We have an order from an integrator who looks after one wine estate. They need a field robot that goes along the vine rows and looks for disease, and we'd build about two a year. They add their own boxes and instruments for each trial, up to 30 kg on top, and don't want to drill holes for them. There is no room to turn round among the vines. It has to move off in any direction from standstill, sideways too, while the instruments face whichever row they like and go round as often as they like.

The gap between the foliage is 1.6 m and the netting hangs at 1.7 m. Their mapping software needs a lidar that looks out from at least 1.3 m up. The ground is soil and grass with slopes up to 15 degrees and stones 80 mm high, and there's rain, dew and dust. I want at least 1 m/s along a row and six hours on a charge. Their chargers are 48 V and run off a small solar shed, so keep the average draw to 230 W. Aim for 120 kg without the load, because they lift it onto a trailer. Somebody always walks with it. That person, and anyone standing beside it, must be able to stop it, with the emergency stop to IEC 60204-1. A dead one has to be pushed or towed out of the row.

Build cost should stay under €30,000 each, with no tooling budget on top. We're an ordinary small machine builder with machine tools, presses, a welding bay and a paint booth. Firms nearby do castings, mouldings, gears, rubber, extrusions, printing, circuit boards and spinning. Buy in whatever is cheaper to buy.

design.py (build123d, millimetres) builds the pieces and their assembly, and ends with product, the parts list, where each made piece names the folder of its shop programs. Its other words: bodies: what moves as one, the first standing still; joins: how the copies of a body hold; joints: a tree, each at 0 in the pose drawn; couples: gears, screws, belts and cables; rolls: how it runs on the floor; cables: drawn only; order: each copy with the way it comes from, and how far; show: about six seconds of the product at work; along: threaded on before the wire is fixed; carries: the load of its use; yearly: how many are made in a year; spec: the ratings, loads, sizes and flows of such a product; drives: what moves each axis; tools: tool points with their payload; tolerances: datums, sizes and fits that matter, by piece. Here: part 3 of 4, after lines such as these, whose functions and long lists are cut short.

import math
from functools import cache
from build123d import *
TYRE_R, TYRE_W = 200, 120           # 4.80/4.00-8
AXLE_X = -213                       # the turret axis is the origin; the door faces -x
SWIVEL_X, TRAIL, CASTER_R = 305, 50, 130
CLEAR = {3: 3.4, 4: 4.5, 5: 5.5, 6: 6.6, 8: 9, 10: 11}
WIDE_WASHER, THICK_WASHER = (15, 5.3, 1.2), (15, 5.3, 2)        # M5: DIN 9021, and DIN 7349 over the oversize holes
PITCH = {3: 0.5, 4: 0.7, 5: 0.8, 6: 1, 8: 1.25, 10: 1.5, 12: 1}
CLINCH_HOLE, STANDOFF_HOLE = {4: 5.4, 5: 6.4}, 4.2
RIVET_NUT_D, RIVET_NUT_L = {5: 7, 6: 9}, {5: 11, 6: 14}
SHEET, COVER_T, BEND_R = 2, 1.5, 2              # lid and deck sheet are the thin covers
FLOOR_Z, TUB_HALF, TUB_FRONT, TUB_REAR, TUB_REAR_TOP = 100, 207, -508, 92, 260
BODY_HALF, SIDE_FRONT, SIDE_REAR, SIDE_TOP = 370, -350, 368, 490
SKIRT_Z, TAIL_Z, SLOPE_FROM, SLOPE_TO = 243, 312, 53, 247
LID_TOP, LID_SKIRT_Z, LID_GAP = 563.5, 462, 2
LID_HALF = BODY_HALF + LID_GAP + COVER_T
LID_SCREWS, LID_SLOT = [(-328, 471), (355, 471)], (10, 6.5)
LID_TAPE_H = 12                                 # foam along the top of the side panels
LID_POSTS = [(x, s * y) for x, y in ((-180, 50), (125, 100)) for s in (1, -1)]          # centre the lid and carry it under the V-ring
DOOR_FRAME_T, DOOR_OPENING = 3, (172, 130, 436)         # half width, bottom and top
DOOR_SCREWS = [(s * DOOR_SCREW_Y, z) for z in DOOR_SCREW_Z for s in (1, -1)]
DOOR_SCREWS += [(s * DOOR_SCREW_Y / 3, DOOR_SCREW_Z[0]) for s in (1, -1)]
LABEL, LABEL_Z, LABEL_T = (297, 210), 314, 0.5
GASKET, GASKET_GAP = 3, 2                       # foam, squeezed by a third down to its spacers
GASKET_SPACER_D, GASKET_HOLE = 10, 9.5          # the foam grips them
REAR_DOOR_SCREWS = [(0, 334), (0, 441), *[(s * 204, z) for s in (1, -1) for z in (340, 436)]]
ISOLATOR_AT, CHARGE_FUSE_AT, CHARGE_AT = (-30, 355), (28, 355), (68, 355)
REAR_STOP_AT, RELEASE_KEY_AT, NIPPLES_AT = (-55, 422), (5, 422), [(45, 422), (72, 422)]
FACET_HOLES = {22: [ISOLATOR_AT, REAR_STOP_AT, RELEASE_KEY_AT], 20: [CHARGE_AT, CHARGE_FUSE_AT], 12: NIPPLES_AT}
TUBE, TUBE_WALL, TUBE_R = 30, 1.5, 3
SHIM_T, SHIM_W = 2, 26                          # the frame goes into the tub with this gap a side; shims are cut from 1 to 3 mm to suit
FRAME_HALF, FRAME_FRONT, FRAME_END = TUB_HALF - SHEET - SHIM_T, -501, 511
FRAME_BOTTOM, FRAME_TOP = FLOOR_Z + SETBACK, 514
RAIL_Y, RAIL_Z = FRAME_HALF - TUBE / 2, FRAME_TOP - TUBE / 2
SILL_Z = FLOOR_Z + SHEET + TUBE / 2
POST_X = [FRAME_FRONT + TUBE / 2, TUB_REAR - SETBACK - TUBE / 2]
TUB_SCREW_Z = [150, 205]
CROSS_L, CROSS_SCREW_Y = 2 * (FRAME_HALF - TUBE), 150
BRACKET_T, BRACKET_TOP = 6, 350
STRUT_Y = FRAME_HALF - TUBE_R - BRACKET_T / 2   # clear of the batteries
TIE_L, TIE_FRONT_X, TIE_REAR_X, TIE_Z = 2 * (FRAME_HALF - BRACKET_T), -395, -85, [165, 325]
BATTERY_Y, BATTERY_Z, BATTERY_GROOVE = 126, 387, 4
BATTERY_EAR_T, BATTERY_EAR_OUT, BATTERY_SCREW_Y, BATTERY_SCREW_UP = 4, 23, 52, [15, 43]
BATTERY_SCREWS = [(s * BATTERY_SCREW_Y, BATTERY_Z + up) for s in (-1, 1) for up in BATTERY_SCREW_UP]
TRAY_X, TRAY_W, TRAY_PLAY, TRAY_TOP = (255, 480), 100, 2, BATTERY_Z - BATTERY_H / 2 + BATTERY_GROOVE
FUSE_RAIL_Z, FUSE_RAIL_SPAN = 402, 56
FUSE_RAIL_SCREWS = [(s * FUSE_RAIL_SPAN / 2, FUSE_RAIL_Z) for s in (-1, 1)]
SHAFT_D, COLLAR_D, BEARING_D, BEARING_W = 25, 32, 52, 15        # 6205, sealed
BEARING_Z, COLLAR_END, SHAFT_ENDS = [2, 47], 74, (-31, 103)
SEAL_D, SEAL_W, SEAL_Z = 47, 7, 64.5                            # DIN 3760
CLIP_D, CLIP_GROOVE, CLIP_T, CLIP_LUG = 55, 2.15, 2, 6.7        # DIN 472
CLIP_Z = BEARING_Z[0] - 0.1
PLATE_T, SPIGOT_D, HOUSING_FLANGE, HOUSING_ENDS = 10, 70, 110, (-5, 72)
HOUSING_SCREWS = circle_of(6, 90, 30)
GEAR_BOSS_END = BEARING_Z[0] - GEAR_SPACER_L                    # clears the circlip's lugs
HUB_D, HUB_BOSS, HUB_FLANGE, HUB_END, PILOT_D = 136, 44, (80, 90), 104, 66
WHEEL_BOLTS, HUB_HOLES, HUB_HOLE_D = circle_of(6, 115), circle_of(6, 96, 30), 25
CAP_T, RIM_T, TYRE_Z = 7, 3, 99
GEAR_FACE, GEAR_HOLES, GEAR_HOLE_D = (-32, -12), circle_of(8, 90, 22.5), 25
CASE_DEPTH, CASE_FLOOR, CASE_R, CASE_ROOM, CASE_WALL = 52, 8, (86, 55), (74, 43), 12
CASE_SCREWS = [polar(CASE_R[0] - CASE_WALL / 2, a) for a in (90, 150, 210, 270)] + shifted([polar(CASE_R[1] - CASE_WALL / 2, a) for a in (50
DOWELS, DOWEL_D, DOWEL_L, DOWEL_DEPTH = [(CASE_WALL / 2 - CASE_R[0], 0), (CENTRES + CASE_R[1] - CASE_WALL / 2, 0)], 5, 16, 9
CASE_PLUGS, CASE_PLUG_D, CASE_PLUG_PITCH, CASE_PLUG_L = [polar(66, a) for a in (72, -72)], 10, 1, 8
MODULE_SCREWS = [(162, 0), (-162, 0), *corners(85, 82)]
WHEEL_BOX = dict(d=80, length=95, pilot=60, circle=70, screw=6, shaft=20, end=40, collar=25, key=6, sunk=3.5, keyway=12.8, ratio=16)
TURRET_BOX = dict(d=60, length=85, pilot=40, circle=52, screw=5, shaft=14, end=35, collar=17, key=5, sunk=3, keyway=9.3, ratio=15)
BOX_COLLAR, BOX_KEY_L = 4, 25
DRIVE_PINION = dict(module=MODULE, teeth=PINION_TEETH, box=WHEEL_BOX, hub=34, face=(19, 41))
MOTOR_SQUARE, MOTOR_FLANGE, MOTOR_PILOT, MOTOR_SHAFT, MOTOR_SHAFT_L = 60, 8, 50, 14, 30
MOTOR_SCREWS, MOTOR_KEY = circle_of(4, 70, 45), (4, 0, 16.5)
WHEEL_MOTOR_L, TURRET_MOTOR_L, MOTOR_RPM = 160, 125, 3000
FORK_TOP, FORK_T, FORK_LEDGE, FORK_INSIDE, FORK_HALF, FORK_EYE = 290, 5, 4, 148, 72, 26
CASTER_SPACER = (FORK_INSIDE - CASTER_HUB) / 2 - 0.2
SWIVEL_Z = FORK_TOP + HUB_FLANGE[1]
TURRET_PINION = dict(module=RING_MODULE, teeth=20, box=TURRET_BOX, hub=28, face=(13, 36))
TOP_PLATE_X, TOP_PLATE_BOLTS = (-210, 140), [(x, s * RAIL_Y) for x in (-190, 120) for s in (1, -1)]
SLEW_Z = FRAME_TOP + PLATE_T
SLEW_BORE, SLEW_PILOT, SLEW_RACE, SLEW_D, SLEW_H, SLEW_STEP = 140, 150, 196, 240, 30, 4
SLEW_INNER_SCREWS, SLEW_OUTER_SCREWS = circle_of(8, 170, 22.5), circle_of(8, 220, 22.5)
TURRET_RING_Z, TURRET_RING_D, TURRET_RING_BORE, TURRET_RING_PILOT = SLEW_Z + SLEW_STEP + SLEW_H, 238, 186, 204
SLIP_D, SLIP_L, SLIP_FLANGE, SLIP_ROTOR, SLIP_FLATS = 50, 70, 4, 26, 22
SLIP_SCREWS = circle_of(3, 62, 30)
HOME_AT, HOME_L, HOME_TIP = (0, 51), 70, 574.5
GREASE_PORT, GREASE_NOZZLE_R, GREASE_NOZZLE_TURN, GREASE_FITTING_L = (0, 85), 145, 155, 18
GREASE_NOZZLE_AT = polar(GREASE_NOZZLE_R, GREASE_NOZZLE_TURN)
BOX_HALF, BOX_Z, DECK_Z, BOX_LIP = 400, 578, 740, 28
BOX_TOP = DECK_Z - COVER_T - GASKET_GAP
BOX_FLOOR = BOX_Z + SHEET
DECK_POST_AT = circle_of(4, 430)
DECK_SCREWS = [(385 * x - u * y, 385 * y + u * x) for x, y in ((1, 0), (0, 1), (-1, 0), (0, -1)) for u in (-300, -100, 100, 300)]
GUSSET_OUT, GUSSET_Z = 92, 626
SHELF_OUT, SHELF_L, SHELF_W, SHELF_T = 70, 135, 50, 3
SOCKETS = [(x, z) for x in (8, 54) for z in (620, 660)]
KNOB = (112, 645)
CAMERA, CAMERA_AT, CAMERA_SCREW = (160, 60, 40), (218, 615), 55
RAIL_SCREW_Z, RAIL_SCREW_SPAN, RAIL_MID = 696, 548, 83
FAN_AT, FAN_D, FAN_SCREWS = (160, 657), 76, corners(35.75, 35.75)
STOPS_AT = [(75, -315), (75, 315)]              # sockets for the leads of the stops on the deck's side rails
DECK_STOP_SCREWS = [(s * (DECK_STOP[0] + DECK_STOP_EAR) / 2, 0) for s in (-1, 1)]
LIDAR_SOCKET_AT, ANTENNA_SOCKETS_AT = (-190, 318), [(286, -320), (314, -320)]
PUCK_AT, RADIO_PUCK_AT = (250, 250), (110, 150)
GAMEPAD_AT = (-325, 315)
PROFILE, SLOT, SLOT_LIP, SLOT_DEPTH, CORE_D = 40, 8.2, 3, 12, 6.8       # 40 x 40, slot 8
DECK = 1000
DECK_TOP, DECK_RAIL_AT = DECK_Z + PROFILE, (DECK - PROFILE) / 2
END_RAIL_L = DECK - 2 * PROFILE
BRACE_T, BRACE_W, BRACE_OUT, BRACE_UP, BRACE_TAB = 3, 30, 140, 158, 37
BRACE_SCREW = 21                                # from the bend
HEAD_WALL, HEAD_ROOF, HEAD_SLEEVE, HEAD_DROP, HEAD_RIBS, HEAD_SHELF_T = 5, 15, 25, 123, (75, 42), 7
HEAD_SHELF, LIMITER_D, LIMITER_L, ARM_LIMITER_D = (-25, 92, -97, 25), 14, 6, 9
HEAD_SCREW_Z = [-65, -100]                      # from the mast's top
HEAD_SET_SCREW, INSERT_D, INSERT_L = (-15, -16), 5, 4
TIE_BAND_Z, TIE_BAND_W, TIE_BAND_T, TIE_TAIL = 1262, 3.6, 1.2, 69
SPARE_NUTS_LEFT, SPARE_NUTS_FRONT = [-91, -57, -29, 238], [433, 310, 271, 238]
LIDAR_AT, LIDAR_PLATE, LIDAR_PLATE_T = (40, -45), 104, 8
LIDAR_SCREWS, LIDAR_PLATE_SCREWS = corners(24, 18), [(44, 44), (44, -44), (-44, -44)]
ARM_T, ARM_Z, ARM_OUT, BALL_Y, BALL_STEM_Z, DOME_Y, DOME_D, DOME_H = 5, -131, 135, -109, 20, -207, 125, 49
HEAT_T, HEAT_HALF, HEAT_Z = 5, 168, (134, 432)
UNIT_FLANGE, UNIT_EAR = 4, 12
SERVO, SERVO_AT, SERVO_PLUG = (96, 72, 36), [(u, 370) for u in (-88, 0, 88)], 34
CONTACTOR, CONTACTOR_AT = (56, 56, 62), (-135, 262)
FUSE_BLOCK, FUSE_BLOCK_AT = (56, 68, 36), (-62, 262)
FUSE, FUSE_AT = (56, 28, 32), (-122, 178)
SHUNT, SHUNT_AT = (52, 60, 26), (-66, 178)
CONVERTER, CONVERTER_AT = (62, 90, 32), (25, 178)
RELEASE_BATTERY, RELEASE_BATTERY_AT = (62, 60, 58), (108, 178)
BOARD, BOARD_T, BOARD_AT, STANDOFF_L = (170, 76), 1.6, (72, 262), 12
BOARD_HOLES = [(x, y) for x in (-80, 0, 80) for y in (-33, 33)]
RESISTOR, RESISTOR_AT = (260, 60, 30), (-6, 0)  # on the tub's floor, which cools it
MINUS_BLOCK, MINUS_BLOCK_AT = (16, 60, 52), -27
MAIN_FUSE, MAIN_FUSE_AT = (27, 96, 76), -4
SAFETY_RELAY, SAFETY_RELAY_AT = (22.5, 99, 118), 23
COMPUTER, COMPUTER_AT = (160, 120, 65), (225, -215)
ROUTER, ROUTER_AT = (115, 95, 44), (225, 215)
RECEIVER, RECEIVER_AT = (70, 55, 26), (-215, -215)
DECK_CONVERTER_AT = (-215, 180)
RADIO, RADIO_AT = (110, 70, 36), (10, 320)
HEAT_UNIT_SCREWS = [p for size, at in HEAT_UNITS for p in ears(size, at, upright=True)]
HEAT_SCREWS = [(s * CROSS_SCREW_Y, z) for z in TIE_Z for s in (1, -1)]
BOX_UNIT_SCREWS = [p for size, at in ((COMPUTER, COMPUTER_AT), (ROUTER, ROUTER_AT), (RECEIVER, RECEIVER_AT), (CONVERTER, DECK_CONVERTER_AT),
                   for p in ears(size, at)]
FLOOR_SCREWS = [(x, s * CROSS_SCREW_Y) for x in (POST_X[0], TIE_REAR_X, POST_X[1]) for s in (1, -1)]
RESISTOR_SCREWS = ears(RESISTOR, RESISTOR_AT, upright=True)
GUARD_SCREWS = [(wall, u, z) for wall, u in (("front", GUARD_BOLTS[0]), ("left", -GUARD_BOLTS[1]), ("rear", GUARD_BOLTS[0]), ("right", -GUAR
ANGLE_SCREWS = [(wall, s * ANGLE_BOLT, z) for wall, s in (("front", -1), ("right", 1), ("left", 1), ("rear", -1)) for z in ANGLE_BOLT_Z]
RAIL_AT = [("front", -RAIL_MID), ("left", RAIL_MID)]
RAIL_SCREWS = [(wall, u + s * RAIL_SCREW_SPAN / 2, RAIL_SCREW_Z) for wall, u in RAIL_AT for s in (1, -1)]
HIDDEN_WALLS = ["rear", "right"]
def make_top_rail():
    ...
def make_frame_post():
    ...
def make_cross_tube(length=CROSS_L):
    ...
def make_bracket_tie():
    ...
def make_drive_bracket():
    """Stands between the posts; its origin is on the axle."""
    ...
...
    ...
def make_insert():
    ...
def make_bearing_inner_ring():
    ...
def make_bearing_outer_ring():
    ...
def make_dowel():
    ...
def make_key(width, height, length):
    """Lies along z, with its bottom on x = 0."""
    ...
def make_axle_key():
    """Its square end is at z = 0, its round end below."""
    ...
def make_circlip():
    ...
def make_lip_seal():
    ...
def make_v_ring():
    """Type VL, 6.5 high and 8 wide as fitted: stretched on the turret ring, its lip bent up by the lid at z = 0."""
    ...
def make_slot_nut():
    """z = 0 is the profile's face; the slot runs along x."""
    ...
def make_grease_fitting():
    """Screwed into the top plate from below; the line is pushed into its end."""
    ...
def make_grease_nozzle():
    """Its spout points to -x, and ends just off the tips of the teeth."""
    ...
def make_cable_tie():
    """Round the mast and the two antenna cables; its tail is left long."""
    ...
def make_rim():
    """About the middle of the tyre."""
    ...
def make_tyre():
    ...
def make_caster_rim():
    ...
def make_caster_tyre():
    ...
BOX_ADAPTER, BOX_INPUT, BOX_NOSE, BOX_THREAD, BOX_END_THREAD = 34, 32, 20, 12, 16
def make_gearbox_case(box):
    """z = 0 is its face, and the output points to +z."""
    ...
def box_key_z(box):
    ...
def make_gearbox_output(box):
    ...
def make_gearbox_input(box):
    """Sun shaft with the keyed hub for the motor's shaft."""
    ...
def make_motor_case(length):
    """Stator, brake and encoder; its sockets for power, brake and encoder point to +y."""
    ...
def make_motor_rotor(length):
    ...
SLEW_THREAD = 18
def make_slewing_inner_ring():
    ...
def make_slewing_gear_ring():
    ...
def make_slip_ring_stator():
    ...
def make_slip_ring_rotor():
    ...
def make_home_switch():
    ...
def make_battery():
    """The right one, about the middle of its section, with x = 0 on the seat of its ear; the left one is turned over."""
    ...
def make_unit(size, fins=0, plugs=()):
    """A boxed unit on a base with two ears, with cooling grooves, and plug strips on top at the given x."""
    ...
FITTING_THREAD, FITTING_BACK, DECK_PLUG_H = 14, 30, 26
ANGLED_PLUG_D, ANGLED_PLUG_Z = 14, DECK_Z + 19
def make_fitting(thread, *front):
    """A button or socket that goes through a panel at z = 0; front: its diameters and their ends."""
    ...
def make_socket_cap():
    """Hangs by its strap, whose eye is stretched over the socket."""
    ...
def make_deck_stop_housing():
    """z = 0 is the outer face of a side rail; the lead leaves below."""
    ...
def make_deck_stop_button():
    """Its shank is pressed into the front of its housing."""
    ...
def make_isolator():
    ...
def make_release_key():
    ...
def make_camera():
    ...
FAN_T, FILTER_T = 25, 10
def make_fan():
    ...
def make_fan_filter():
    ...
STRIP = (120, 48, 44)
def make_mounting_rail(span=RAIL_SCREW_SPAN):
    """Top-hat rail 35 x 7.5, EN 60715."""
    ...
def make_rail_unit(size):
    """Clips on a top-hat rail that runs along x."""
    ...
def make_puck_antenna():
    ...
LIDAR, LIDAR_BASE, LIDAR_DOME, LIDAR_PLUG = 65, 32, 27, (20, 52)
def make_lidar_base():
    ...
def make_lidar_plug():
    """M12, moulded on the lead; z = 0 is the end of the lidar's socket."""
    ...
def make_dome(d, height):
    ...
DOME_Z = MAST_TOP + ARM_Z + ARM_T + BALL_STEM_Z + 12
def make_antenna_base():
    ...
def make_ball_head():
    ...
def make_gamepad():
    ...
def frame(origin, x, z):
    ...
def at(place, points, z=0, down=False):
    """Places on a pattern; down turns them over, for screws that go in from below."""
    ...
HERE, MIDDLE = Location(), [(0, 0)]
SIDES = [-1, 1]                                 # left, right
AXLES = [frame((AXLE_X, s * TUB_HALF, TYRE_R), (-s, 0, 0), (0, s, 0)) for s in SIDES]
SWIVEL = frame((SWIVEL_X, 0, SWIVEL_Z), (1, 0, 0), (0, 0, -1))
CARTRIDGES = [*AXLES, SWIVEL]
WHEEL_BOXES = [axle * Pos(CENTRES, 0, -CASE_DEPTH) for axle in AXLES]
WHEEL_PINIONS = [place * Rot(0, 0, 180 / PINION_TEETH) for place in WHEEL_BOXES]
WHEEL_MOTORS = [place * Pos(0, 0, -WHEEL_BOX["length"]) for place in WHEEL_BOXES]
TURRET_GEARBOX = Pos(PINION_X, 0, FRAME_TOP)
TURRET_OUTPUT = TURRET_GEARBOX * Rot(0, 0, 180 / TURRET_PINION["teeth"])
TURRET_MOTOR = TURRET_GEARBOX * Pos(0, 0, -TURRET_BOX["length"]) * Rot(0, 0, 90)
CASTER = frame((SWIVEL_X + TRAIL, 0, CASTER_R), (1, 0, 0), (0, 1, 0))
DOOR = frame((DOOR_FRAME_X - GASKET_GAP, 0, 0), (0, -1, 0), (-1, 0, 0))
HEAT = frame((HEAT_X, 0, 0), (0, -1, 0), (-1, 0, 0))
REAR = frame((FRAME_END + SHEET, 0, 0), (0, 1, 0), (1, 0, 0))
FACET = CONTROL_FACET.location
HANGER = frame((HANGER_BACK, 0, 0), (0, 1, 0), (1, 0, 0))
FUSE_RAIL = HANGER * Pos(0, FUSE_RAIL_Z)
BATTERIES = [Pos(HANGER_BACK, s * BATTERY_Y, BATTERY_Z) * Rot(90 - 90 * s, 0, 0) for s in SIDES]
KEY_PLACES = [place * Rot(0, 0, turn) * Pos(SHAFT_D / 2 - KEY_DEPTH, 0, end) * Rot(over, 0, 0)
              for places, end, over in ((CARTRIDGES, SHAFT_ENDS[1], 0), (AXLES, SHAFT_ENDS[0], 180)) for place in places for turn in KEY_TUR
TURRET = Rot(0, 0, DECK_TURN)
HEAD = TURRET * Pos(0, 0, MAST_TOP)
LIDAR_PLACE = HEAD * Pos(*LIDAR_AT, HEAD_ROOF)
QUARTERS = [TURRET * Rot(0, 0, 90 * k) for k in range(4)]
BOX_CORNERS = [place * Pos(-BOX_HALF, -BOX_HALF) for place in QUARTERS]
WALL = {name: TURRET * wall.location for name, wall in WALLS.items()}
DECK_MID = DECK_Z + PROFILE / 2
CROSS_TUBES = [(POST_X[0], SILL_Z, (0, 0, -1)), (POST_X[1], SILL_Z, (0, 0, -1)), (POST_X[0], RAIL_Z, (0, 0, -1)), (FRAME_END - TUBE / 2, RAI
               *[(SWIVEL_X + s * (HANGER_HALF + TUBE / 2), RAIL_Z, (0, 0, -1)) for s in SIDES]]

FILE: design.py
TIES = [*[(TIE_FRONT_X, z, (-1, 0, 0)) for z in TIE_Z], (TIE_REAR_X, SILL_Z, (0, 0, -1)), (TIE_REAR_X, TIE_Z[1], (0, 0, -1))]
TUB_SCREW_PLACES = [frame((x, s * TUB_HALF, z), (1, 0, 0), (0, s, 0)) for s in SIDES for x in POST_X for z in TUB_SCREW_Z]
REAR_SCREWS = [(s * CROSS_SCREW_Y, RAIL_Z) for s in SIDES]
# The frame's rivet nuts, face by face: their places, and the tubes that they are set in.
RIVET_NUTS = [*[([place * Pos(0, 0, -SHEET - SHIM_T) for place in TUB_SCREW_PLACES[4 * k:4 * k + 4]], [f"Frame post-{2 * k + n}" for n in (1, 1, 2, 2)]) for k in range(2)],
              (at(HERE, FLOOR_SCREWS, FLOOR_Z + SHEET, True), [tube for tube in ("Cross tube-1", "Bracket tie-3", "Cross tube-2") for _ in SIDES]),
              (at(REAR, REAR_SCREWS, -SHEET), ["Cross tube-4"] * 2), (at(HEAT, HEAT_SCREWS), [tie for tie in ("Bracket tie-1", "Bracket tie-2") for _ in SIDES])]
FLOOR_SCREW_PLACES, REAR_SCREW_PLACES = at(HERE, FLOOR_SCREWS, FLOOR_Z, True), at(REAR, REAR_SCREWS)
LID_SCREW_PLACES = [frame((x, s * LID_HALF, z), (1, 0, 0), (0, s, 0)) for s in SIDES for x, z in LID_SCREWS]
BRACE_SEATS = [place * seat for place in QUARTERS for seat in (Pos(BRACE_OUT + BRACE_SCREW, 0, DECK_TOP), frame((PROFILE / 2, 0, DECK_TOP + BRACE_UP + BRACE_SCREW), (0, 0, 1), (1, 0, 0)))]
HEAD_SEATS = [HEAD * frame((0, -PROFILE / 2, z), (0, 0, 1), (0, -1, 0)) for z in HEAD_SCREW_Z]
SLOT_FLOOR = DECK / 2 - SLOT_DEPTH
SPARE_SEATS = [*[TURRET * frame((x, -DECK / 2, DECK_MID), (1, 0, 0), (0, -1, 0)) for x in SPARE_NUTS_LEFT],
               *[TURRET * frame((-DECK / 2, y, DECK_MID), (0, 1, 0), (-1, 0, 0)) for y in SPARE_NUTS_FRONT]]
STOP_SEATS = [TURRET * frame((STOPS_AT[0][0], s * DECK / 2, DECK_MID), (-s, 0, 0), (0, s, 0)) for s in SIDES]
STOP_SCREW_SEATS = [seat for place in STOP_SEATS for seat in at(place, DECK_STOP_SCREWS)]
SET_SCREW_SEAT = HEAD * frame((-HEAD_HALF, *HEAD_SET_SCREW), (0, 1, 0), (-1, 0, 0))
LIDAR_SOCKET = LIDAR_PLACE * frame((-LIDAR_PLUG[1], 0, LIDAR_PLATE_T + LIDAR_PLUG[0]), (0, 1, 0), (-1, 0, 0))
RAIL_JOINTS = [*[TURRET * frame((s * SLOT_FLOOR, 0, DECK_MID), (0, 0, 1), (s, 0, 0)) for s in SIDES],
               *[TURRET * frame((x, s * SLOT_FLOOR, DECK_MID), (0, 0, 1), (0, s, 0)) for s in SIDES for x in (-DECK_RAIL_AT, 0, DECK_RAIL_AT)]]
RAILS = [WALL[name] * Pos(u, RAIL_SCREW_Z, -SHEET) * Rot(180, 0, 0) for name, u in RAIL_AT]


def on_walls(spots, z=0, down=False):
    return [place for name, u, v in spots for place in at(WALL[name], [(u, v)], z, down)]


def under_wing(name, u, z):
    """The thickness of the gusset's or the shelf's flange under this screw of a corner angle."""
    return SHELF_T if name == "rear" else SHEET if name == "right" and z > GUSSET_Z else 0


def on_heat_plate(spot):
    return HEAT * Pos(*spot, HEAT_T) * Rot(0, 0, 90)


def in_box(spot):
    return TURRET * Pos(*spot, BOX_FLOOR)


if __name__ == "__main__":
    def put(places, piece):
        return [place * piece for place in places]

    def on_washers(places, washer=THICK_WASHER):
        return [place * Pos(0, 0, washer[2]) for place in places]

    panel_screw, unit_screw, sunk_m6 = make_button_screw(5, 12), make_button_screw(4, 8), make_sunk_screw(6, 20)
    screw_m5x8, screw_m5x10, screw_m5x16 = (make_button_screw(5, length) for length in (8, 10, 16))
    gasket_spacer, nut_m4, puck = make_ring(GASKET_SPACER_D, 5.3, GASKET_GAP), make_nut(4, 7, 3.2, 1.8), make_puck_antenna()
    long_m8, short_m8, clinch_m5, nut_m5 = make_cap_screw(8, 45), make_cap_screw(8, 25), make_clinch_nut(5), make_nut(5, 8, 4.7, 1.5)
    nut_m12, nut_m16, nut_m20, nut_m22 = make_nut(12, 18, 6), make_nut(16, 20, 4), make_nut(20, 24, 5), make_nut(22, 27, 5)
    converter, socket, tyre = make_unit(CONVERTER, 8), make_fitting(20, (30, 4), (26, 20)), make_tyre()
    assembly = Compound(children=[
        *put([frame((FRAME_FRONT, s * RAIL_Y, RAIL_Z), (0, 0, 1), (1, 0, 0)) for s in SIDES], make_top_rail()),  # Top rail
        *put([Pos(x, s * RAIL_Y, FRAME_BOTTOM) * Rot(0, 0, 90 * s) for s in SIDES for x in POST_X], make_frame_post()),  # Frame post
        *put([frame((x, -CROSS_L / 2, z), way, (0, 1, 0)) for x, z, way in CROSS_TUBES], make_cross_tube()),  # Cross tube
        *put([frame((x, -TIE_L / 2, z), way, (0, 1, 0)) for x, z, way in TIES], make_bracket_tie()),  # Bracket tie
        *put([frame((AXLE_X, y, TYRE_R), (1, 0, 0), (0, -1, 0)) for y in (BRACKET_T - FRAME_HALF, FRAME_HALF)], make_drive_bracket()),  # Drive bracket
        *put([frame((POST_X[1] + TUBE / 2, s * STRUT_Y + BRACKET_T / 2, FRAME_TOP - TUBE), (1, 0, 0), (0, -1, 0)) for s in SIDES], make_knee_strut()),  # Knee strut
        Pos(SWIVEL_X, 0, SWIVEL_Z - PLATE_T) * make_caster_hanger(),  # Caster hanger-1
        *put([place for places, tubes in RIVET_NUTS for place in places], make_rivet_nut(5)),  # Rivet nut
        *put(at(HERE, TOP_PLATE_BOLTS, FRAME_TOP), make_rivet_nut(6)),  # Rail rivet nut
        HERE * make_tub(),  # Tub-1
        DOOR * Pos(0, 0, -GASKET_GAP - DOOR_FRAME_T) * make_door_frame(),  # Door frame-1
        *put([frame((0, y, 0), (1, 0, 0), (0, -1, 0)) for y in (-FRAME_HALF, FRAME_HALF + SHIM_T)], make_side_shim()),  # Side shim
        HERE * make_rear_floor(),  # Rear floor-1
        HERE * make_left_side_panel(),  # Left side panel-1
        HERE * make_right_side_panel(),  # Right side panel-1
        HERE * make_left_arch_liner(),  # Left arch liner-1
        HERE * make_right_arch_liner(),  # Right arch liner-1
        *put([Pos(LINER_TOE, s * TUB_HALF, SKIRT_Z) * Rot(0, 0, turn) for s, turn in zip(SIDES, (0, -90))], make_toe_plate()),  # Toe plate
        *put([place * Pos(0, 0, BODY_HALF - SHEET - LID_HALF) * Rot(180, 0, 0) for place in LID_SCREW_PLACES], clinch_m5),  # Lid clinch nut
        *put(at(DOOR, DOOR_SCREWS, -GASKET_GAP - DOOR_FRAME_T, True), clinch_m5),  # Door clinch nut
        *put(at(REAR, REAR_DOOR_SCREWS, -SHEET, True), clinch_m5),  # Rear door clinch nut
        *put(TUB_SCREW_PLACES + FLOOR_SCREW_PLACES + REAR_SCREW_PLACES, make_ring(*THICK_WASHER)),  # Shell washer
        *put(on_washers(TUB_SCREW_PLACES), screw_m5x16),  # Tub screw, thread lock
        *put(on_washers(FLOOR_SCREW_PLACES), panel_screw),  # Floor screw, thread lock
        *put(on_washers(REAR_SCREW_PLACES), panel_screw),  # Rear screw, thread lock
        HERE * make_lid(),  # Lid-1
        Pos(0, 0, LID_SKIRT_Z + 1) * make_front_lid_seal(),  # Front lid seal-1
        Pos(0, 0, LID_SKIRT_Z + 1) * make_rear_lid_seal(),  # Rear lid seal-1
        *put([Pos(0, 0, SIDE_TOP - LID_TAPE_H / 2) * Rot(90 + 90 * s, 0, 0) for s in SIDES], make_lid_tape()),  # Lid tape
        *put(at(HERE, LID_POSTS, SLEW_Z), make_lid_post()),  # Lid post
        *put(at(HERE, LID_POSTS, LID_TOP), screw_m5x8),  # Lid post screw, thread lock
        *put([place * Pos(0, 0, -COVER_T - LID_GAP) for place in LID_SCREW_PLACES], make_ring(GASKET_SPACER_D, 5.3, LID_GAP)),  # Lid spacer
        *put(LID_SCREW_PLACES, screw_m5x10),  # Lid screw, thread lock
        DOOR * make_door(),  # Door-1
        DOOR * Pos(0, 0, -GASKET) * make_door_gasket(),  # Door gasket-1
        DOOR * Pos(0, LABEL_Z, SHEET) * make_label(),  # Label-1
        *put(at(DOOR, DOOR_SCREWS, SHEET), make_cap_screw(5, 10)),  # Door screw, thread lock
        REAR * Pos(0, 0, GASKET_GAP) * make_rear_door(),  # Rear door-1
        REAR * Pos(0, 0, GASKET_GAP - GASKET) * make_rear_door_gasket(),  # Rear door gasket-1
        *put(at(REAR, REAR_DOOR_SCREWS, GASKET_GAP + SHEET), make_cap_screw(5, 10)),  # Rear door screw
        *put(at(TURRET, DECK_SCREWS, BOX_TOP) + at(DOOR, DOOR_SCREWS, -GASKET_GAP) + at(REAR, REAR_DOOR_SCREWS), gasket_spacer),  # Gasket spacer

        *put(CARTRIDGES, make_axle_housing()),  # Axle housing
        *put([p for place in CARTRIDGES for z in BEARING_Z for p in at(place, MIDDLE, z)], make_bearing_outer_ring()),  # Bearing outer ring
        *put([p for place in CARTRIDGES for z in BEARING_Z for p in at(place, MIDDLE, z)], make_bearing_inner_ring()),  # Bearing inner ring
        *put([*[place * Pos(0, 0, BEARING_Z[0] + BEARING_W) for place in CARTRIDGES], SWIVEL * Pos(0, 0, GEAR_FACE[0])], make_bearing_spacer()),  # Bearing spacer
        *put([place * Pos(0, 0, CLIP_Z - CLIP_T) for place in CARTRIDGES], make_circlip()),  # Circlip
        *put([place * Pos(0, 0, SEAL_Z) for place in CARTRIDGES], make_lip_seal()),  # Lip seal
        *put(CARTRIDGES, make_axle_shaft()),  # Axle shaft
        *put(KEY_PLACES, make_axle_key()),  # Axle key
        *put(CARTRIDGES, make_hub()),  # Hub
        *put([p for place in CARTRIDGES for p in at(place, MIDDLE, GEAR_FACE[0], True) + at(place, MIDDLE, HUB_END)], make_shaft_cap()),  # Shaft cap
        *put([p for place in CARTRIDGES for p in at(place, MIDDLE, GEAR_FACE[0] - CAP_T, True) + at(place, MIDDLE, HUB_END + CAP_T)], make_sunk_screw(8, 25)),  # Shaft end screw, thread lock
        *put([p for place in AXLES for p in at(place, HOUSING_SCREWS, 2 * PLATE_T)] + at(SWIVEL, HOUSING_SCREWS, 2 * PLATE_T), make_cap_screw(6, 20)),  # Housing screw
        *put([p for place in AXLES for p in at(place, WHEEL_BOLTS, HUB_FLANGE[1] + RIM_T)] + at(SWIVEL, WHEEL_BOLTS, HUB_FLANGE[1] + FORK_T), make_hexagon_bolt(10, 16, 16, 6.4)),  # Wheel bolt, thread lock

        *put(AXLES, make_drive_plate()),  # Drive plate
        *put(AXLES, make_gear_case()),  # Gear case
        *put([p for place in AXLES for p in at(place, DOWELS, 0.5 - DOWEL_DEPTH)], make_dowel()),  # Dowel
        *put([p for place in AXLES for p in at(place, CASE_SCREWS, PLATE_T)], sunk_m6),  # Case screw
        *put([p for place in AXLES for p in at(place, MODULE_SCREWS, PLATE_T)], sunk_m6),  # Module screw
        *put([p for place in AXLES for p in at(place, CASE_PLUGS, PLATE_T)], make_set_screw(CASE_PLUG_D, CASE_PLUG_L)),  # Case plug
        *put([place * Pos(0, 0, GEAR_BOSS_END) for place in CARTRIDGES], make_gear_spacer()),  # Gear spacer
        *put(AXLES, make_axle_gear()),  # Axle gear
        *put(WHEEL_PINIONS, make_drive_pinion()),  # Drive pinion
        *put([place * Pos(WHEEL_BOX["shaft"] / 2 - WHEEL_BOX["sunk"], 0, box_key_z(WHEEL_BOX)) for place in WHEEL_PINIONS], make_key(6, 6, BOX_KEY_L)),  # Drive pinion key
        *put([place * Pos(0, 0, DRIVE_PINION["face"][1]) for place in WHEEL_PINIONS], make_ring(30, 6.4, 2)),  # Drive pinion washer
        *put([place * Pos(0, 0, DRIVE_PINION["face"][1] + 2) for place in WHEEL_PINIONS], make_button_screw(6, 16)),  # Drive pinion screw, thread lock
        *put(WHEEL_BOXES, make_gearbox_case(WHEEL_BOX)),  # Wheel gearbox
        *put(WHEEL_PINIONS, make_gearbox_output(WHEEL_BOX)),  # Wheel gearbox output
        *put(WHEEL_BOXES, make_gearbox_input(WHEEL_BOX)),  # Wheel gearbox input
        *put([p for place in WHEEL_BOXES for p in at(place, box_screws(WHEEL_BOX), CASE_FLOOR)], make_cap_screw(6, 16)),  # Wheel gearbox screw
        *put(WHEEL_MOTORS, make_motor_case(WHEEL_MOTOR_L)),  # Wheel motor
        *put(WHEEL_MOTORS, make_motor_rotor(WHEEL_MOTOR_L)),  # Wheel motor rotor
        *put([place * Pos(*MOTOR_KEY) for place in (*WHEEL_MOTORS, TURRET_MOTOR)], make_key(5, 5, BOX_KEY_L)),  # Motor key
        *put([p for place in (*WHEEL_MOTORS, TURRET_MOTOR) for p in at(place, MOTOR_SCREWS, -MOTOR_FLANGE, True)], make_cap_screw(5, 16)),  # Motor screw
        *put([place * Pos(0, 0, TYRE_Z) for place in AXLES], make_rim()),  # Rim
        *put([place * Pos(0, 0, TYRE_Z) * Rot(0, 180 * k, 0) for k, place in enumerate(AXLES)], tyre),  # Tyre

        Pos(SWIVEL_X, 0, TAIL_Z - GASKET) * make_swivel_apron(),  # Swivel apron-1
        Pos(SWIVEL_X, 0, FORK_TOP) * make_fork_crown(),  # Fork crown-1

        *put([frame((SWIVEL_X, y, FORK_TOP - FORK_T), (1, 0, 0), (0, -1, 0)) for y in (-FORK_INSIDE / 2, FORK_INSIDE / 2 + FORK_T)], make_fork_cheek()),  # Fork cheek
        CASTER * make_caster_axle(),  # Caster axle-1
        *put([CASTER * Rot(90 - 90 * s, 0, 0) * Pos(0, 0, FORK_INSIDE / 2 - CASTER_SPACER) for s in SIDES], make_caster_spacer()),  # Caster spacer
        *put([CASTER * Rot(90 - 90 * s, 0, 0) * Pos(0, 0, FORK_INSIDE / 2 + FORK_T) for s in SIDES], make_cap_screw(8, 20)),  # Caster axle screw, thread lock
        CASTER * make_caster_rim(),  # Caster rim-1
        CASTER * make_caster_tyre(),  # Caster tyre-1

        Pos(0, 0, FRAME_TOP) * make_top_plate(),  # Top plate-1
        *put(at(HERE, TOP_PLATE_BOLTS, SLEW_Z), make_cap_screw(6, 25)),  # Top plate bolt, thread lock
        Pos(0, 0, SLEW_Z) * make_slewing_inner_ring(),  # Slewing bearing inner ring-1
        TURRET * Pos(0, 0, SLEW_Z) * make_slewing_gear_ring(),  # Slewing bearing gear ring-1
        *put(at(HERE, SLEW_INNER_SCREWS, FRAME_TOP, True), short_m8),  # Slewing screw
        TURRET_GEARBOX * make_gearbox_case(TURRET_BOX),  # Turret gearbox-1
        TURRET_OUTPUT * make_gearbox_output(TURRET_BOX),  # Turret gearbox output-1
        TURRET_GEARBOX * Rot(0, 0, 90) * make_gearbox_input(TURRET_BOX),  # Turret gearbox input-1
        *put(at(TURRET_GEARBOX, box_screws(TURRET_BOX), PLATE_T), make_sunk_screw(5, 20)),  # Turret gearbox screw
        TURRET_MOTOR * make_motor_case(TURRET_MOTOR_L),  # Turret motor-1
        TURRET_MOTOR * make_motor_rotor(TURRET_MOTOR_L),  # Turret motor rotor-1
        TURRET_OUTPUT * make_turret_pinion(),  # Turret pinion-1
        TURRET_OUTPUT * Pos(TURRET_BOX["shaft"] / 2 - TURRET_BOX["sunk"], 0, box_key_z(TURRET_BOX)) * make_key(5, 5, BOX_KEY_L),  # Turret pinion key-1
        TURRET_OUTPUT * Pos(0, 0, TURRET_PINION["face"][1]) * make_ring(18, CLEAR[5], 2),  # Turret pinion washer-1
        TURRET_OUTPUT * Pos(0, 0, TURRET_PINION["face"][1] + 2) * make_cap_screw(5, 16),  # Turret pinion screw, thread lock-1
        Pos(0, 0, SLEW_Z) * make_slip_ring_stator(),  # Slip ring stator-1
        TURRET * Pos(0, 0, SLEW_Z) * make_slip_ring_rotor(),  # Slip ring rotor-1
        *put(at(HERE, SLIP_SCREWS, SLEW_Z + SLIP_FLANGE), make_button_screw(4, 12)),  # Slip ring screw
        Pos(*HOME_AT, HOME_TIP) * make_home_switch(),  # Home switch-1
        Pos(*HOME_AT, FRAME_TOP) * Rot(180, 0, 0) * nut_m12,  # Home switch nut-1
        Pos(*GREASE_PORT, FRAME_TOP) * Rot(180, 0, 0) * make_grease_fitting(),  # Grease fitting-1
        Pos(*GREASE_NOZZLE_AT, SLEW_Z) * Rot(0, 0, GREASE_NOZZLE_TURN) * make_grease_nozzle(),  # Grease nozzle-1
        TURRET * Pos(0, 0, TURRET_RING_Z) * make_turret_ring(),  # Turret ring-1
        Pos(0, 0, LID_TOP) * make_v_ring(),  # V-ring seal-1
        TURRET * Pos(0, 0, BOX_FLOOR) * make_turret_plate(),  # Turret plate-1
        *put(at(TURRET, SLEW_OUTER_SCREWS, BOX_FLOOR + PLATE_T), long_m8),  # Turret screw
        *put(at(TURRET, [HOME_AT], BOX_FLOOR, True), make_button_screw(6, 12)),  # Home flag screw, thread lock

        *put([Pos(sum(TRAY_X) / 2, s * BATTERY_Y, TRAY_TOP) for s in SIDES], make_battery_tray()),  # Battery tray
        *put(BATTERIES, make_battery()),  # Battery
        *put(at(HANGER, BATTERY_SCREWS, BATTERY_EAR_T), make_cap_screw(6, 12)),  # Battery screw, thread lock
        FUSE_RAIL * make_mounting_rail(FUSE_RAIL_SPAN),  # Fuse rail-1
        *put(at(HANGER, FUSE_RAIL_SCREWS, 1), screw_m5x8),  # Fuse rail screw
        FUSE_RAIL * Pos(MINUS_BLOCK_AT, 0) * make_rail_unit(MINUS_BLOCK),  # Minus terminal-1
        FUSE_RAIL * Pos(MAIN_FUSE_AT, 0) * make_rail_unit(MAIN_FUSE),  # Main fuse-1
        FUSE_RAIL * Pos(SAFETY_RELAY_AT, 0) * make_rail_unit(SAFETY_RELAY),  # Safety relay-1
        Pos(*RESISTOR_AT, FLOOR_Z + SHEET) * Rot(0, 0, 90) * make_unit(RESISTOR, 6),  # Brake resistor-1
        *put(at(HERE, RESISTOR_SCREWS, FLOOR_Z, True), make_button_screw(4, 12)),  # Resistor screw
        *put(at(HERE, RESISTOR_SCREWS, FLOOR_Z + SHEET + UNIT_FLANGE), make_nut(4, 7, 3.2)),  # Resistor nut, thread lock
        HEAT * make_heat_plate(),  # Heat plate-1
        *put(at(HEAT, HEAT_SCREWS, HEAT_T), screw_m5x16),  # Heat plate screw
        *put([on_heat_plate(spot) for spot in SERVO_AT], make_unit(SERVO, 7, (-SERVO_PLUG, SERVO_PLUG))),  # Servo drive
        on_heat_plate(CONTACTOR_AT) * make_unit(CONTACTOR),  # Contactor-1
        on_heat_plate(FUSE_BLOCK_AT) * make_unit(FUSE_BLOCK),  # Branch fuse block-1
        on_heat_plate(FUSE_AT) * make_unit(FUSE),  # Converter fuse-1
        on_heat_plate(CONVERTER_AT) * converter,  # Converter 24 V-1
        on_heat_plate(SHUNT_AT) * make_unit(SHUNT, 6),  # Shunt regulator-1
        on_heat_plate(RELEASE_BATTERY_AT) * make_unit(RELEASE_BATTERY),  # Release battery-1
        *put(at(HEAT, HEAT_UNIT_SCREWS, HEAT_T + UNIT_FLANGE), unit_screw),  # Heat plate unit screw
        *put(at(HEAT * Pos(*BOARD_AT), BOARD_HOLES), make_ring(STANDOFF_HOLE, 3, STANDOFF_L)),  # Standoff
        HEAT * Pos(*BOARD_AT, STANDOFF_L) * make_stop_board(),  # Stop board-1
        *put(at(HEAT * Pos(*BOARD_AT), BOARD_HOLES, STANDOFF_L + BOARD_T), make_cap_screw(3, 8)),  # Board screw
        FACET * Pos(*ISOLATOR_AT) * make_isolator(),  # Isolator switch-1
        FACET * Pos(*CHARGE_AT) * socket,  # Charging socket-1
        FACET * Pos(*CHARGE_FUSE_AT) * make_fitting(20, (26, 4), (22, 16)),  # Charging fuse-1
        FACET * Pos(*RELEASE_KEY_AT) * make_release_key(),  # Release key switch-1
        *put(at(FACET, NIPPLES_AT), make_fitting(12, (17, 5), (6.5, 14))),  # Grease nipple
        *put(at(FACET, NIPPLES_AT, -SHEET, True), nut_m12),  # Grease nipple nut

        TURRET * make_upper_box(),  # Upper box-1
        *put(QUARTERS, make_box_lip()),  # Box lip
        *put(on_walls(GUARD_SCREWS + ANGLE_SCREWS, -SHEET, True), clinch_m5),  # Wall clinch nut
        *put(at(TURRET, DECK_SCREWS, BOX_TOP - SHEET, True), clinch_m5),  # Lip clinch nut
        *put(at(TURRET, BOX_UNIT_SCREWS, BOX_Z, True), make_clinch_nut(4)),  # Floor clinch nut
        *put(BOX_CORNERS[::2], make_corner_guard()),  # Corner guard
        *put([place * Pos(0, 0, BOX_Z) for place in BOX_CORNERS[::2]], make_guard_foot()),  # Guard foot
        *put(BOX_CORNERS[::2], make_guard_gusset()),  # Guard gusset
        *put(on_walls(GUARD_SCREWS, SHEET), make_ring(*WIDE_WASHER)),  # Guard washer
        *put(on_washers(on_walls(GUARD_SCREWS, SHEET), WIDE_WASHER), screw_m5x8),  # Guard screw, thread lock
        *put(BOX_CORNERS[::-2], make_corner_angle()),  # Corner angle
        BOX_CORNERS[3] * make_deck_gusset(),  # Deck gusset-1
        BOX_CORNERS[1] * make_corner_shelf(),  # Corner shelf-1
        *put([place for spot in ANGLE_SCREWS for place in on_walls([spot], SHEET + under_wing(*spot))], screw_m5x10),  # Angle screw, thread lock
        *put(RAILS, make_mounting_rail()),  # Mounting rail
        *put(RAILS, make_rail_unit(STRIP)),  # Terminal strip
        *put(on_walls(RAIL_SCREWS), panel_screw),  # Mounting rail screw
        *put(on_walls(RAIL_SCREWS, -SHEET - 1, True), nut_m5),  # Mounting rail nut
        *put(at(WALL["left"], SOCKETS), socket),  # Panel socket
        *put(at(WALL["left"], SOCKETS, -SHEET, True) + at(FACET, FACET_HOLES[20], -SHEET, True), nut_m20),  # Socket nut
        WALL["left"] * Pos(*SOCKETS[2]) * Rot(0, 0, -14) * make_socket_cap(),  # Socket cap-1
        WALL["left"] * Pos(*KNOB) * make_fitting(12, (19, 3), (15, 16)),  # Reset button-1
        *put(at(WALL["left"], [KNOB], -SHEET, True), nut_m12),  # Reset button nut
        WALL["left"] * Pos(*CAMERA_AT) * make_camera(),  # Stereo camera-1
        *put(at(WALL["left"] * Pos(*CAMERA_AT), [(s * CAMERA_SCREW, 0) for s in SIDES], -SHEET, True), unit_screw),  # Camera screw, thread lock
        FACET * Pos(*REAR_STOP_AT) * make_fitting(22, (30, 12), (20, 20), (40, 32)),  # Emergency stop button-1
        *put(at(FACET, FACET_HOLES[22], -SHEET, True), nut_m22),  # Switch nut
        *put(at(TURRET, STOPS_AT, DECK_Z), make_fitting(16, (20, 4), (16, DECK_PLUG_H))),  # Stop socket
        *put(STOP_SEATS, make_deck_stop_housing()),  # Deck stop housing
        *put(STOP_SEATS, make_deck_stop_button()),  # Deck stop button
        *put([seat * Pos(0, 0, UNIT_FLANGE) for seat in STOP_SCREW_SEATS], make_button_screw(6, 12)),  # Deck stop screw, thread lock
        *put(on_walls([(name, *FAN_AT) for name in HIDDEN_WALLS], -SHEET, True), make_fan()),  # Fan
        *put(on_walls([(name, *FAN_AT) for name in HIDDEN_WALLS]), make_fan_filter()),  # Fan filter
        *put([p for name in HIDDEN_WALLS for p in at(WALL[name] * Pos(*FAN_AT), FAN_SCREWS, FILTER_T)], make_cap_screw(4, 45)),  # Fan screw
        *put([p for name in HIDDEN_WALLS for p in at(WALL[name] * Pos(*FAN_AT), FAN_SCREWS, -SHEET - FAN_T, True)], nut_m4),  # Fan nut
        in_box(COMPUTER_AT) * make_unit(COMPUTER, 12),  # Computer-1
        in_box(ROUTER_AT) * make_unit(ROUTER),  # Router-1
        in_box(RECEIVER_AT) * make_unit(RECEIVER),  # Satellite receiver-1
        in_box(DECK_CONVERTER_AT) * converter,  # Converter 12 V-1
        in_box(RADIO_AT) * make_unit(RADIO),  # Radio stop receiver-1
        *put(at(TURRET, BOX_UNIT_SCREWS, BOX_FLOOR + UNIT_FLANGE), unit_screw),  # Box unit screw

        *put(at(TURRET, DECK_POST_AT, BOX_FLOOR + PLATE_T), make_deck_post()),  # Deck post
        *put(at(TURRET, DECK_POST_AT, BOX_FLOOR, True), make_sunk_screw(8, 25)),  # Post foot screw
        TURRET * Pos(0, 0, DECK_Z - COVER_T - GASKET) * make_deck_gasket(),  # Deck gasket-1
        TURRET * Pos(0, 0, DECK_Z - COVER_T) * make_deck_sheet(),  # Deck sheet-1
        *put(at(TURRET, DECK_SCREWS, DECK_Z), screw_m5x10),  # Deck screw, thread lock
        TURRET * Pos(*LIDAR_SOCKET_AT, DECK_Z) * make_fitting(16, (20, 4), (16, DECK_PLUG_H)),  # Lidar socket-1
        *put(at(TURRET, ANTENNA_SOCKETS_AT, DECK_Z), make_fitting(12, (17, 4), (ANGLED_PLUG_D, DECK_PLUG_H))),  # Antenna socket
        *put(at(TURRET, ANTENNA_SOCKETS_AT, DECK_Z - COVER_T, True), nut_m12),  # Antenna socket nut
        TURRET * Pos(*PUCK_AT, DECK_Z) * puck,  # Router antenna-1
        TURRET * Pos(*RADIO_PUCK_AT, DECK_Z) * puck,  # Radio stop antenna-1
        *put(at(TURRET, [LIDAR_SOCKET_AT, PUCK_AT, RADIO_PUCK_AT, *STOPS_AT], DECK_Z - COVER_T, True), nut_m16),  # Gland nut
        *put([TURRET * frame((-DECK / 2, s * DECK_RAIL_AT, DECK_MID), (0, s, 0), (1, 0, 0)) for s in SIDES], make_side_rail()),  # Side rail
        *put([TURRET * frame((s * DECK_RAIL_AT, -END_RAIL_L / 2, DECK_MID), (s, 0, 0), (0, 1, 0)) for s in SIDES], make_end_rail()),  # End rail
        TURRET * frame((0, -END_RAIL_L / 2, DECK_MID), (0, 0, 1), (0, 1, 0)) * make_cross_rail(),  # Cross rail-1
        *put([TURRET * frame((s * PROFILE / 2, 0, DECK_MID), (0, 0, 1), (s, 0, 0)) for s in SIDES], make_half_rail()),  # Half rail
        *put(RAIL_JOINTS, long_m8),  # Rail screw
        *put(at(TURRET, DECK_POST_AT, DECK_TOP - SLOT_DEPTH), long_m8),  # Post head screw
        TURRET * Pos(0, 0, DECK_TOP) * make_mast(),  # Mast-1
        *put(at(TURRET, MIDDLE, DECK_Z + SLOT_DEPTH, True), long_m8),  # Mast foot screw
        *put([place * Pos(0, 0, DECK_TOP) for place in QUARTERS], make_mast_brace()),  # Mast brace
        *put(BRACE_SEATS + HEAD_SEATS + STOP_SCREW_SEATS, make_slot_nut()),  # Slot nut
        *put(SPARE_SEATS, make_slot_nut()),  # Spare slot nut
        TURRET * Pos(0, 0, TIE_BAND_Z) * make_cable_tie(),  # Cable tie-1
        *put([seat * Pos(0, 0, BRACE_T) for seat in BRACE_SEATS], make_button_screw(6, 12)),  # Brace screw, thread lock
        HEAD * make_mast_head(),  # Mast head-1
        HEAD * make_ring(LIMITER_D + 0.04, 8.4, LIMITER_L, 0.3),  # Mast head sleeve-1
        HEAD * Pos(0, 0, LIMITER_L) * short_m8,  # Mast head screw-1
        SET_SCREW_SEAT * make_insert(),  # Mast head insert-1
        SET_SCREW_SEAT * make_set_screw(4, HEAD_WALL),  # Mast head set screw-1
        *put(HEAD_SEATS, make_ring(ARM_LIMITER_D + 0.04, CLEAR[6], HEAD_WALL, 0.3)),  # Arm sleeve
        HEAD * make_antenna_arm(),  # Antenna arm-1
        *put([seat * Pos(0, 0, HEAD_WALL + ARM_T) for seat in HEAD_SEATS], make_button_screw(6, 20)),  # Arm screw
        HEAD * Pos(0, BALL_Y, ARM_Z + ARM_T) * make_ball_head(),  # Ball head-1
        *put(at(HEAD, [(0, BALL_Y)], ARM_Z, True), make_button_screw(6, 12)),  # Ball head screw, thread lock
        TURRET * Pos(0, DOME_Y, DOME_Z) * make_antenna_base(),  # Satellite antenna base-1
        TURRET * Pos(0, DOME_Y, DOME_Z) * make_dome(DOME_D, DOME_H),  # Satellite antenna dome-1
        LIDAR_PLACE * make_lidar_plate(),  # Lidar plate-1
        *put(at(LIDAR_PLACE, LIDAR_PLATE_SCREWS, LIDAR_PLATE_T), make_cap_screw(5, 25)),  # Lidar plate screw
        *put(at(LIDAR_PLACE, LIDAR_PLATE_SCREWS, -HEAD_SHELF_T, True), nut_m5),  # Lidar plate nut
        LIDAR_PLACE * Pos(0, 0, LIDAR_PLATE_T) * make_lidar_base(),  # Lidar base-1
        LIDAR_PLACE * Pos(0, 0, LIDAR_PLATE_T + LIDAR_BASE) * make_dome(2 * LIDAR_DOME, LIDAR_DOME),  # Lidar window-1
        LIDAR_SOCKET * make_lidar_plug(),  # Lidar plug-1
        *put(at(LIDAR_PLACE, LIDAR_SCREWS, 0, True), make_cap_screw(3, 12)),  # Lidar screw
        TURRET * Pos(*GAMEPAD_AT, DECK_Z) * Rot(0, 0, -45) * make_gamepad(),  # Gamepad-1
    ])


# ================================================================ the product
RED, YELLOW, STEEL, SILVER, BLACK = "#c42a1b paint", "#d4c32a paint", "zinc steel", "aluminium", "black plastic"
S235, C45, GEAR_STEEL, AL_SHEET, AL_BAR, AL_PROFILE = "mild steel S235", "steel C45", "case-hardening steel 16MnCr5", "aluminium 5052-H32", "aluminium 6061-T6", "aluminium 6063-T6"
MADE = {
    (S235, "dark grey paint"): ["Top rail", "Frame post", "Cross tube", "Bracket tie", "Drive bracket", "Knee strut", "Caster hanger"],
    (S235, "black paint"): ["Fork crown", "Fork cheek"],
    (AL_SHEET, RED): ["Tub", "Rear floor", "Left side panel", "Right side panel", "Left arch liner", "Right arch liner", "Toe plate", "Lid", "Door frame", "Door", "Rear door",
                      "Battery tray", "Upper box", "Box lip", "Deck sheet"],
    (AL_SHEET, YELLOW): ["Corner guard", "Guard foot", "Guard gusset", "Deck gusset", "Corner shelf", "Mast brace", "Antenna arm"],
    (AL_SHEET, SILVER): ["Corner angle", "Side shim"],
    (AL_BAR, SILVER): ["Heat plate", "Axle housing", "Shaft cap", "Gear case", "Caster spacer", "Top plate", "Turret ring", "Turret plate", "Lidar plate"],
    (AL_BAR, "black anodised aluminium"): ["Drive plate"],
    (AL_PROFILE, SILVER): ["Deck post", "Side rail", "End rail", "Cross rail", "Half rail", "Mast"],
    (C45, "blackened steel"): ["Axle shaft", "Bearing spacer", "Gear spacer"],
    (C45, STEEL): ["Hub", "Caster axle"],
    (GEAR_STEEL, "steel"): ["Axle gear", "Drive pinion", "Turret pinion"],
    ("foam", "black rubber"): ["Door gasket", "Deck gasket", "Rear door gasket", "Front lid seal", "Rear lid seal"],
    ("rubber EPDM", "black rubber"): ["Swivel apron"],
    ("PET", "white plastic"): ["Label"],
    ("ASA", "#d4c32a plastic"): ["Mast head"],
    ("FR4", "green plastic"): ["Stop board"],
}
STANDARD = {
    "ISO7380 M5x8": ["Lid post screw, thread lock", "Guard screw, thread lock", "Fuse rail screw"],
    "ISO7380 M5x10": ["Lid screw, thread lock", "Angle screw, thread lock", "Deck screw, thread lock"],
    "ISO7380 M5x12": ["Floor screw, thread lock", "Rear screw, thread lock", "Mounting rail screw"],
    "ISO7380 M5x16": ["Heat plate screw", "Tub screw, thread lock"],
    "ISO7380 M4x8": ["Heat plate unit screw", "Camera screw, thread lock", "Box unit screw"],
    "ISO7380 M4x12": ["Slip ring screw", "Resistor screw"],
    "ISO7380 M6x12": ["Home flag screw, thread lock", "Brace screw, thread lock", "Ball head screw, thread lock", "Deck stop screw, thread lock"],
    "ISO7380 M6x16": ["Drive pinion screw, thread lock"], "ISO7380 M6x20": ["Arm screw"],
    "ISO4762 M3x8": ["Board screw"], "ISO4762 M3x12": ["Lidar screw"], "ISO4762 M4x45": ["Fan screw"],
    "ISO4762 M5x10": ["Door screw, thread lock", "Rear door screw"], "ISO4762 M5x16": ["Motor screw", "Turret pinion screw, thread lock"], "ISO4762 M5x25": ["Lidar plate screw"],
    "ISO4762 M6x12": ["Battery screw, thread lock"], "ISO4762 M6x16": ["Wheel gearbox screw"], "ISO4762 M6x20": ["Housing screw"], "ISO4762 M6x25": ["Top plate bolt, thread lock"],
    "ISO4762 M8x20": ["Caster axle screw, thread lock"], "ISO4762 M8x25": ["Slewing screw", "Mast head screw"],
    "ISO4762 M8x45": ["Turret screw", "Rail screw", "Post head screw", "Mast foot screw"],
    "ISO10642 M5x20": ["Turret gearbox screw"], "ISO10642 M6x20": ["Case screw", "Module screw"], "ISO10642 M8x25": ["Shaft end screw, thread lock", "Post foot screw"],
    "ISO4017 M10x16": ["Wheel bolt, thread lock"], "ISO4032 M4": ["Resistor nut, thread lock"], "ISO4026 M4x5": ["Mast head set screw"], "INSERT M4x4": ["Mast head insert"],
    "ISO10511 M4": ["Fan nut"], "ISO7040 M5": ["Mounting rail nut", "Lidar plate nut"],
    "ISO4035 M12x1": ["Home switch nut", "Reset button nut", "Antenna socket nut", "Grease nipple nut"], "ISO2338 5x16": ["Dowel"], "STANDOFF M3x12": ["Standoff"],
    "CLINCH M5": ["Lid clinch nut", "Door clinch nut", "Rear door clinch nut", "Wall clinch nut", "Lip clinch nut"], "CLINCH M4": ["Floor clinch nut"],
    "BEARING 6205": ["Bearing outer ring", "Bearing inner ring"],
}


def threads(points, d, z0, z1, male=False, pitch=None):
    return [{"male": male, "d": d, "pitch": pitch or PITCH[d], "from": [*p, z0], "to": [*p, z1]} for p in points]


def bought(name, material, finish, grams, *thread_lists, **more):
    listed = {"threads": [t for some in thread_lists for t in some]} if thread_lists else {}
    return {"bought": name, "material": material, "finish": finish, "grams": grams, **listed, **more}


def gearbox(name, label, box, grams):
    return {name: bought(label, "steel", "dark grey paint", 0.7 * grams, threads(box_screws(box), box["screw"], 0, -BOX_THREAD), threads(MOTOR_SCREWS, 5, -box["length"], BOX_THREAD - box["length"])),
            f"{name} output": bought(label, "steel", "steel", 0.22 * grams, threads(MIDDLE, box["screw"], box["end"], box["end"] - BOX_END_THREAD)),
            f"{name} input": bought(label, "steel", "steel", 0.08 * grams)}


def motor(name, label, grams):
    return {name: bought(label, "aluminium", "black paint", 0.75 * grams), f"{name} rotor": bought(label, "steel", "steel", 0.25 * grams)}


def fitting(label, finish, grams, d, pitch=1.5, material="PA6"):
    return bought(label, material, finish, grams, threads(MIDDLE, d, 0, -FITTING_THREAD, True, pitch))


def lock_nut(d, height):
    return bought(f"lock nut M{d}x1.5", "PA6", BLACK, 3, threads(MIDDLE, d, 0, height, pitch=1.5))


DRIVE_WHEEL, CASTER_WHEEL = "pneumatic wheel 4.80/4.00-8, 400 x 120, lug tread, steel rim", "pneumatic wheel 3.00-4 with ball bearings, bore 20"
SLEWING, SLIP_RING = "sealed four-point slewing bearing 140 x 255, 100 outer teeth of module 2.5", "slip ring, 2 x 10 A and 12 x 2 A"
LIDAR_NAME, ANTENNA_NAME = "lidar Livox Mid-360, 12 V 6.5 W", "multi-band GNSS antenna, 5 V"
DECK_STOP_NAME = "emergency stop button in a slim housing for 40 mm profile, latching, IP65, two opening contacts, 24 V, with lead"
BOUGHT = {
    **gearbox("Wheel gearbox", "planetary gearbox 80, 16:1, 120 N m", WHEEL_BOX, 2500),
    **gearbox("Turret gearbox", "planetary gearbox 60, 15:1, 44 N m", TURRET_BOX, 1100),
    **motor("Wheel motor", "brushless servo motor 48 V 500 W, 1.6 N m, 3000 rpm, with absolute encoder and 24 V spring brake 1 N m", 2000),
    **motor("Turret motor", "brushless servo motor 48 V 200 W, 0.64 N m, 3000 rpm, with multi-turn absolute encoder and 24 V spring brake 1.3 N m", 1400),
    "Rim": bought(DRIVE_WHEEL, "steel", "black paint", 1500), "Tyre": bought(DRIVE_WHEEL, "rubber", "black rubber", 2600),
    "Caster rim": bought(CASTER_WHEEL, "steel", STEEL, 750), "Caster tyre": bought(CASTER_WHEEL, "rubber", "black rubber", 850),
    "Slewing bearing inner ring": bought(SLEWING, "steel", "blackened steel", 3300, threads(SLEW_INNER_SCREWS, 8, 0, SLEW_THREAD)),
    "Slewing bearing gear ring": bought(SLEWING, "steel", "blackened steel", 3700, threads(SLEW_OUTER_SCREWS, 8, SLEW_STEP + SLEW_H, SLEW_STEP + SLEW_H - SLEW_THREAD)),
    "Slip ring stator": bought(SLIP_RING, "aluminium", "black paint", 260), "Slip ring rotor": bought(SLIP_RING, "aluminium", SILVER, 140),
    "Circlip": bought("circlip DIN 472 52x2", "spring steel", "blackened steel", 8, flexible=True),
    "Lip seal": bought("radial shaft seal DIN 3760 32x47x7", "rubber NBR", "black rubber", 12),
    "V-ring seal": bought("V-ring seal VL-250, free bore 225", "rubber EPDM", "black rubber", 45),
    "Axle key": bought("parallel key DIN 6885 AB 8x7x28", C45, "steel", 12),
    "Drive pinion key": bought("parallel key DIN 6885 A 6x6x25", C45, "steel", 7), "Turret pinion key": bought("parallel key DIN 6885 A 5x5x25", C45, "steel", 5),
    "Motor key": bought("parallel key DIN 6885 A 5x5x25", C45, "steel", 5),
    "Drive pinion washer": bought("wide washer 6.4 x 30 x 2", "steel", STEEL, 10), "Turret pinion washer": bought("washer DIN 440 M5", "steel", STEEL, 4),
    **{name: bought(f"blind rivet nut M{d}, knurled, small countersunk head", "steel", STEEL, grams, threads(MIDDLE, d, 0, -RIVET_NUT_L[d]))
       for name, d, grams in (("Rivet nut", 5, 2), ("Rail rivet nut", 6, 4))},
    "Gasket spacer": bought("spacer ring 10 x 5.3 x 2", "aluminium", SILVER, 0.3),
    "Lid spacer": bought("spacer ring 10 x 5.3 x 2, from a set of 1 to 4 thick", "aluminium", SILVER, 0.3),
    "Lid tape": bought("self-adhesive closed-cell foam tape 12 x 3", "foam", "black rubber", 4),
    "Lid post": bought("hexagon spacer M5 x 38, male and female", "aluminium", SILVER, 9, threads(MIDDLE, 5, 0, -LID_POST_THREAD, True), threads(MIDDLE, 5, LID_POST_L, LID_POST_L - LID_POST_THREAD - 2)),
    "Shell washer": bought("thick washer DIN 7349 M5", "steel", STEEL, 2.4), "Guard washer": bought("wide washer DIN 9021 M5", "steel", STEEL, 1.4),
    "Case plug": bought("taper screw plug DIN 906 M10x1", "steel", STEEL, 4, threads(MIDDLE, CASE_PLUG_D, 0, -CASE_PLUG_L, True, CASE_PLUG_PITCH)),
    "Grease nipple": fitting("bulkhead grease nipple DIN 71412, M12x1, with fitting for 4 mm line", STEEL, 25, 12, 1, "steel"),
    "Grease fitting": bought("push-in fitting M6 for 4 mm grease line", "brass", "brass", 8, threads(MIDDLE, 6, 0, -8, True)),
    "Grease nozzle": bought("swivelling grease nozzle M6 for 4 mm line", "brass", "brass", 20, threads(MIDDLE, 6, 0, -PLATE_T, True)),
    "Spare slot nut": bought("T-slot nut, slot 8, M6, with spring clip", "steel", "blackened steel", 12),
    "Cable tie": bought("cable tie 3.6 x 250", "PA6", "#d4c32a plastic", 1, flexible=True),
    "Arm sleeve": bought("knurled compression limiter M6, 9 x 5", "steel", STEEL, 1),
    "Mast head sleeve": bought("knurled compression limiter M8, 14 x 6", "steel", STEEL, 3),
    "Slot nut": bought("T-slot nut, slot 8, M6", "steel", STEEL, 12, threads(MIDDLE, 6, 2 - SLOT_LIP, -6 - SLOT_LIP)),
    "Socket nut": lock_nut(20, 5), "Switch nut": lock_nut(22, 5), "Gland nut": lock_nut(16, 4),
    "Battery": bought("LiFePO4 battery 48 V 15 Ah, 30 A, for use in parallel, with management, protection, thermistor, plug and handle", "aluminium", "#23406e paint", 6500),
    "Servo drive": bought("servo drive 48 V 15 A, 40 A peak, CANopen, with 24 V logic supply, safe torque off, ready contact and brake output", "aluminium", "black paint", 350),
    "Contactor": bought("contactor 100 A, normally open, coil 24 V, with mirror contact and precharge resistor", "PBT-GF30", BLACK, 350),
    "Safety relay": bought("two-channel safety relay 24 V with cross-fault check, monitored reset, feedback loop, instant and delayed contacts (1 s), and rail clip", "PA6", "#d4c32a plastic", 240),
    "Radio stop receiver": bought("radio emergency stop receiver 12 V 2 W, two safety contacts and a separate output for a hold-to-run button, sold with its hand transmitter", "PC", "grey plastic", 260),
    "Release battery": bought("buffer battery 24 V 0.6 Ah with charger, protection, thermistor and fuse", "ABS", "grey plastic", 260),
    "Release key switch": fitting("key switch 22 mm, IP67, one closing and two opening contacts, 24 V", BLACK, 60, 22),
    "Main fuse": bought("fuse 60 A 58 V in a holder with rail clip", "PBT-GF30", BLACK, 110),
    "Minus terminal": bought("terminal block 16 mm2 with rail clip", "PA6", "grey plastic", 45),
    "Fuse rail": bought("top-hat rail 35 x 7.5, 78 long", "steel", STEEL, 25),
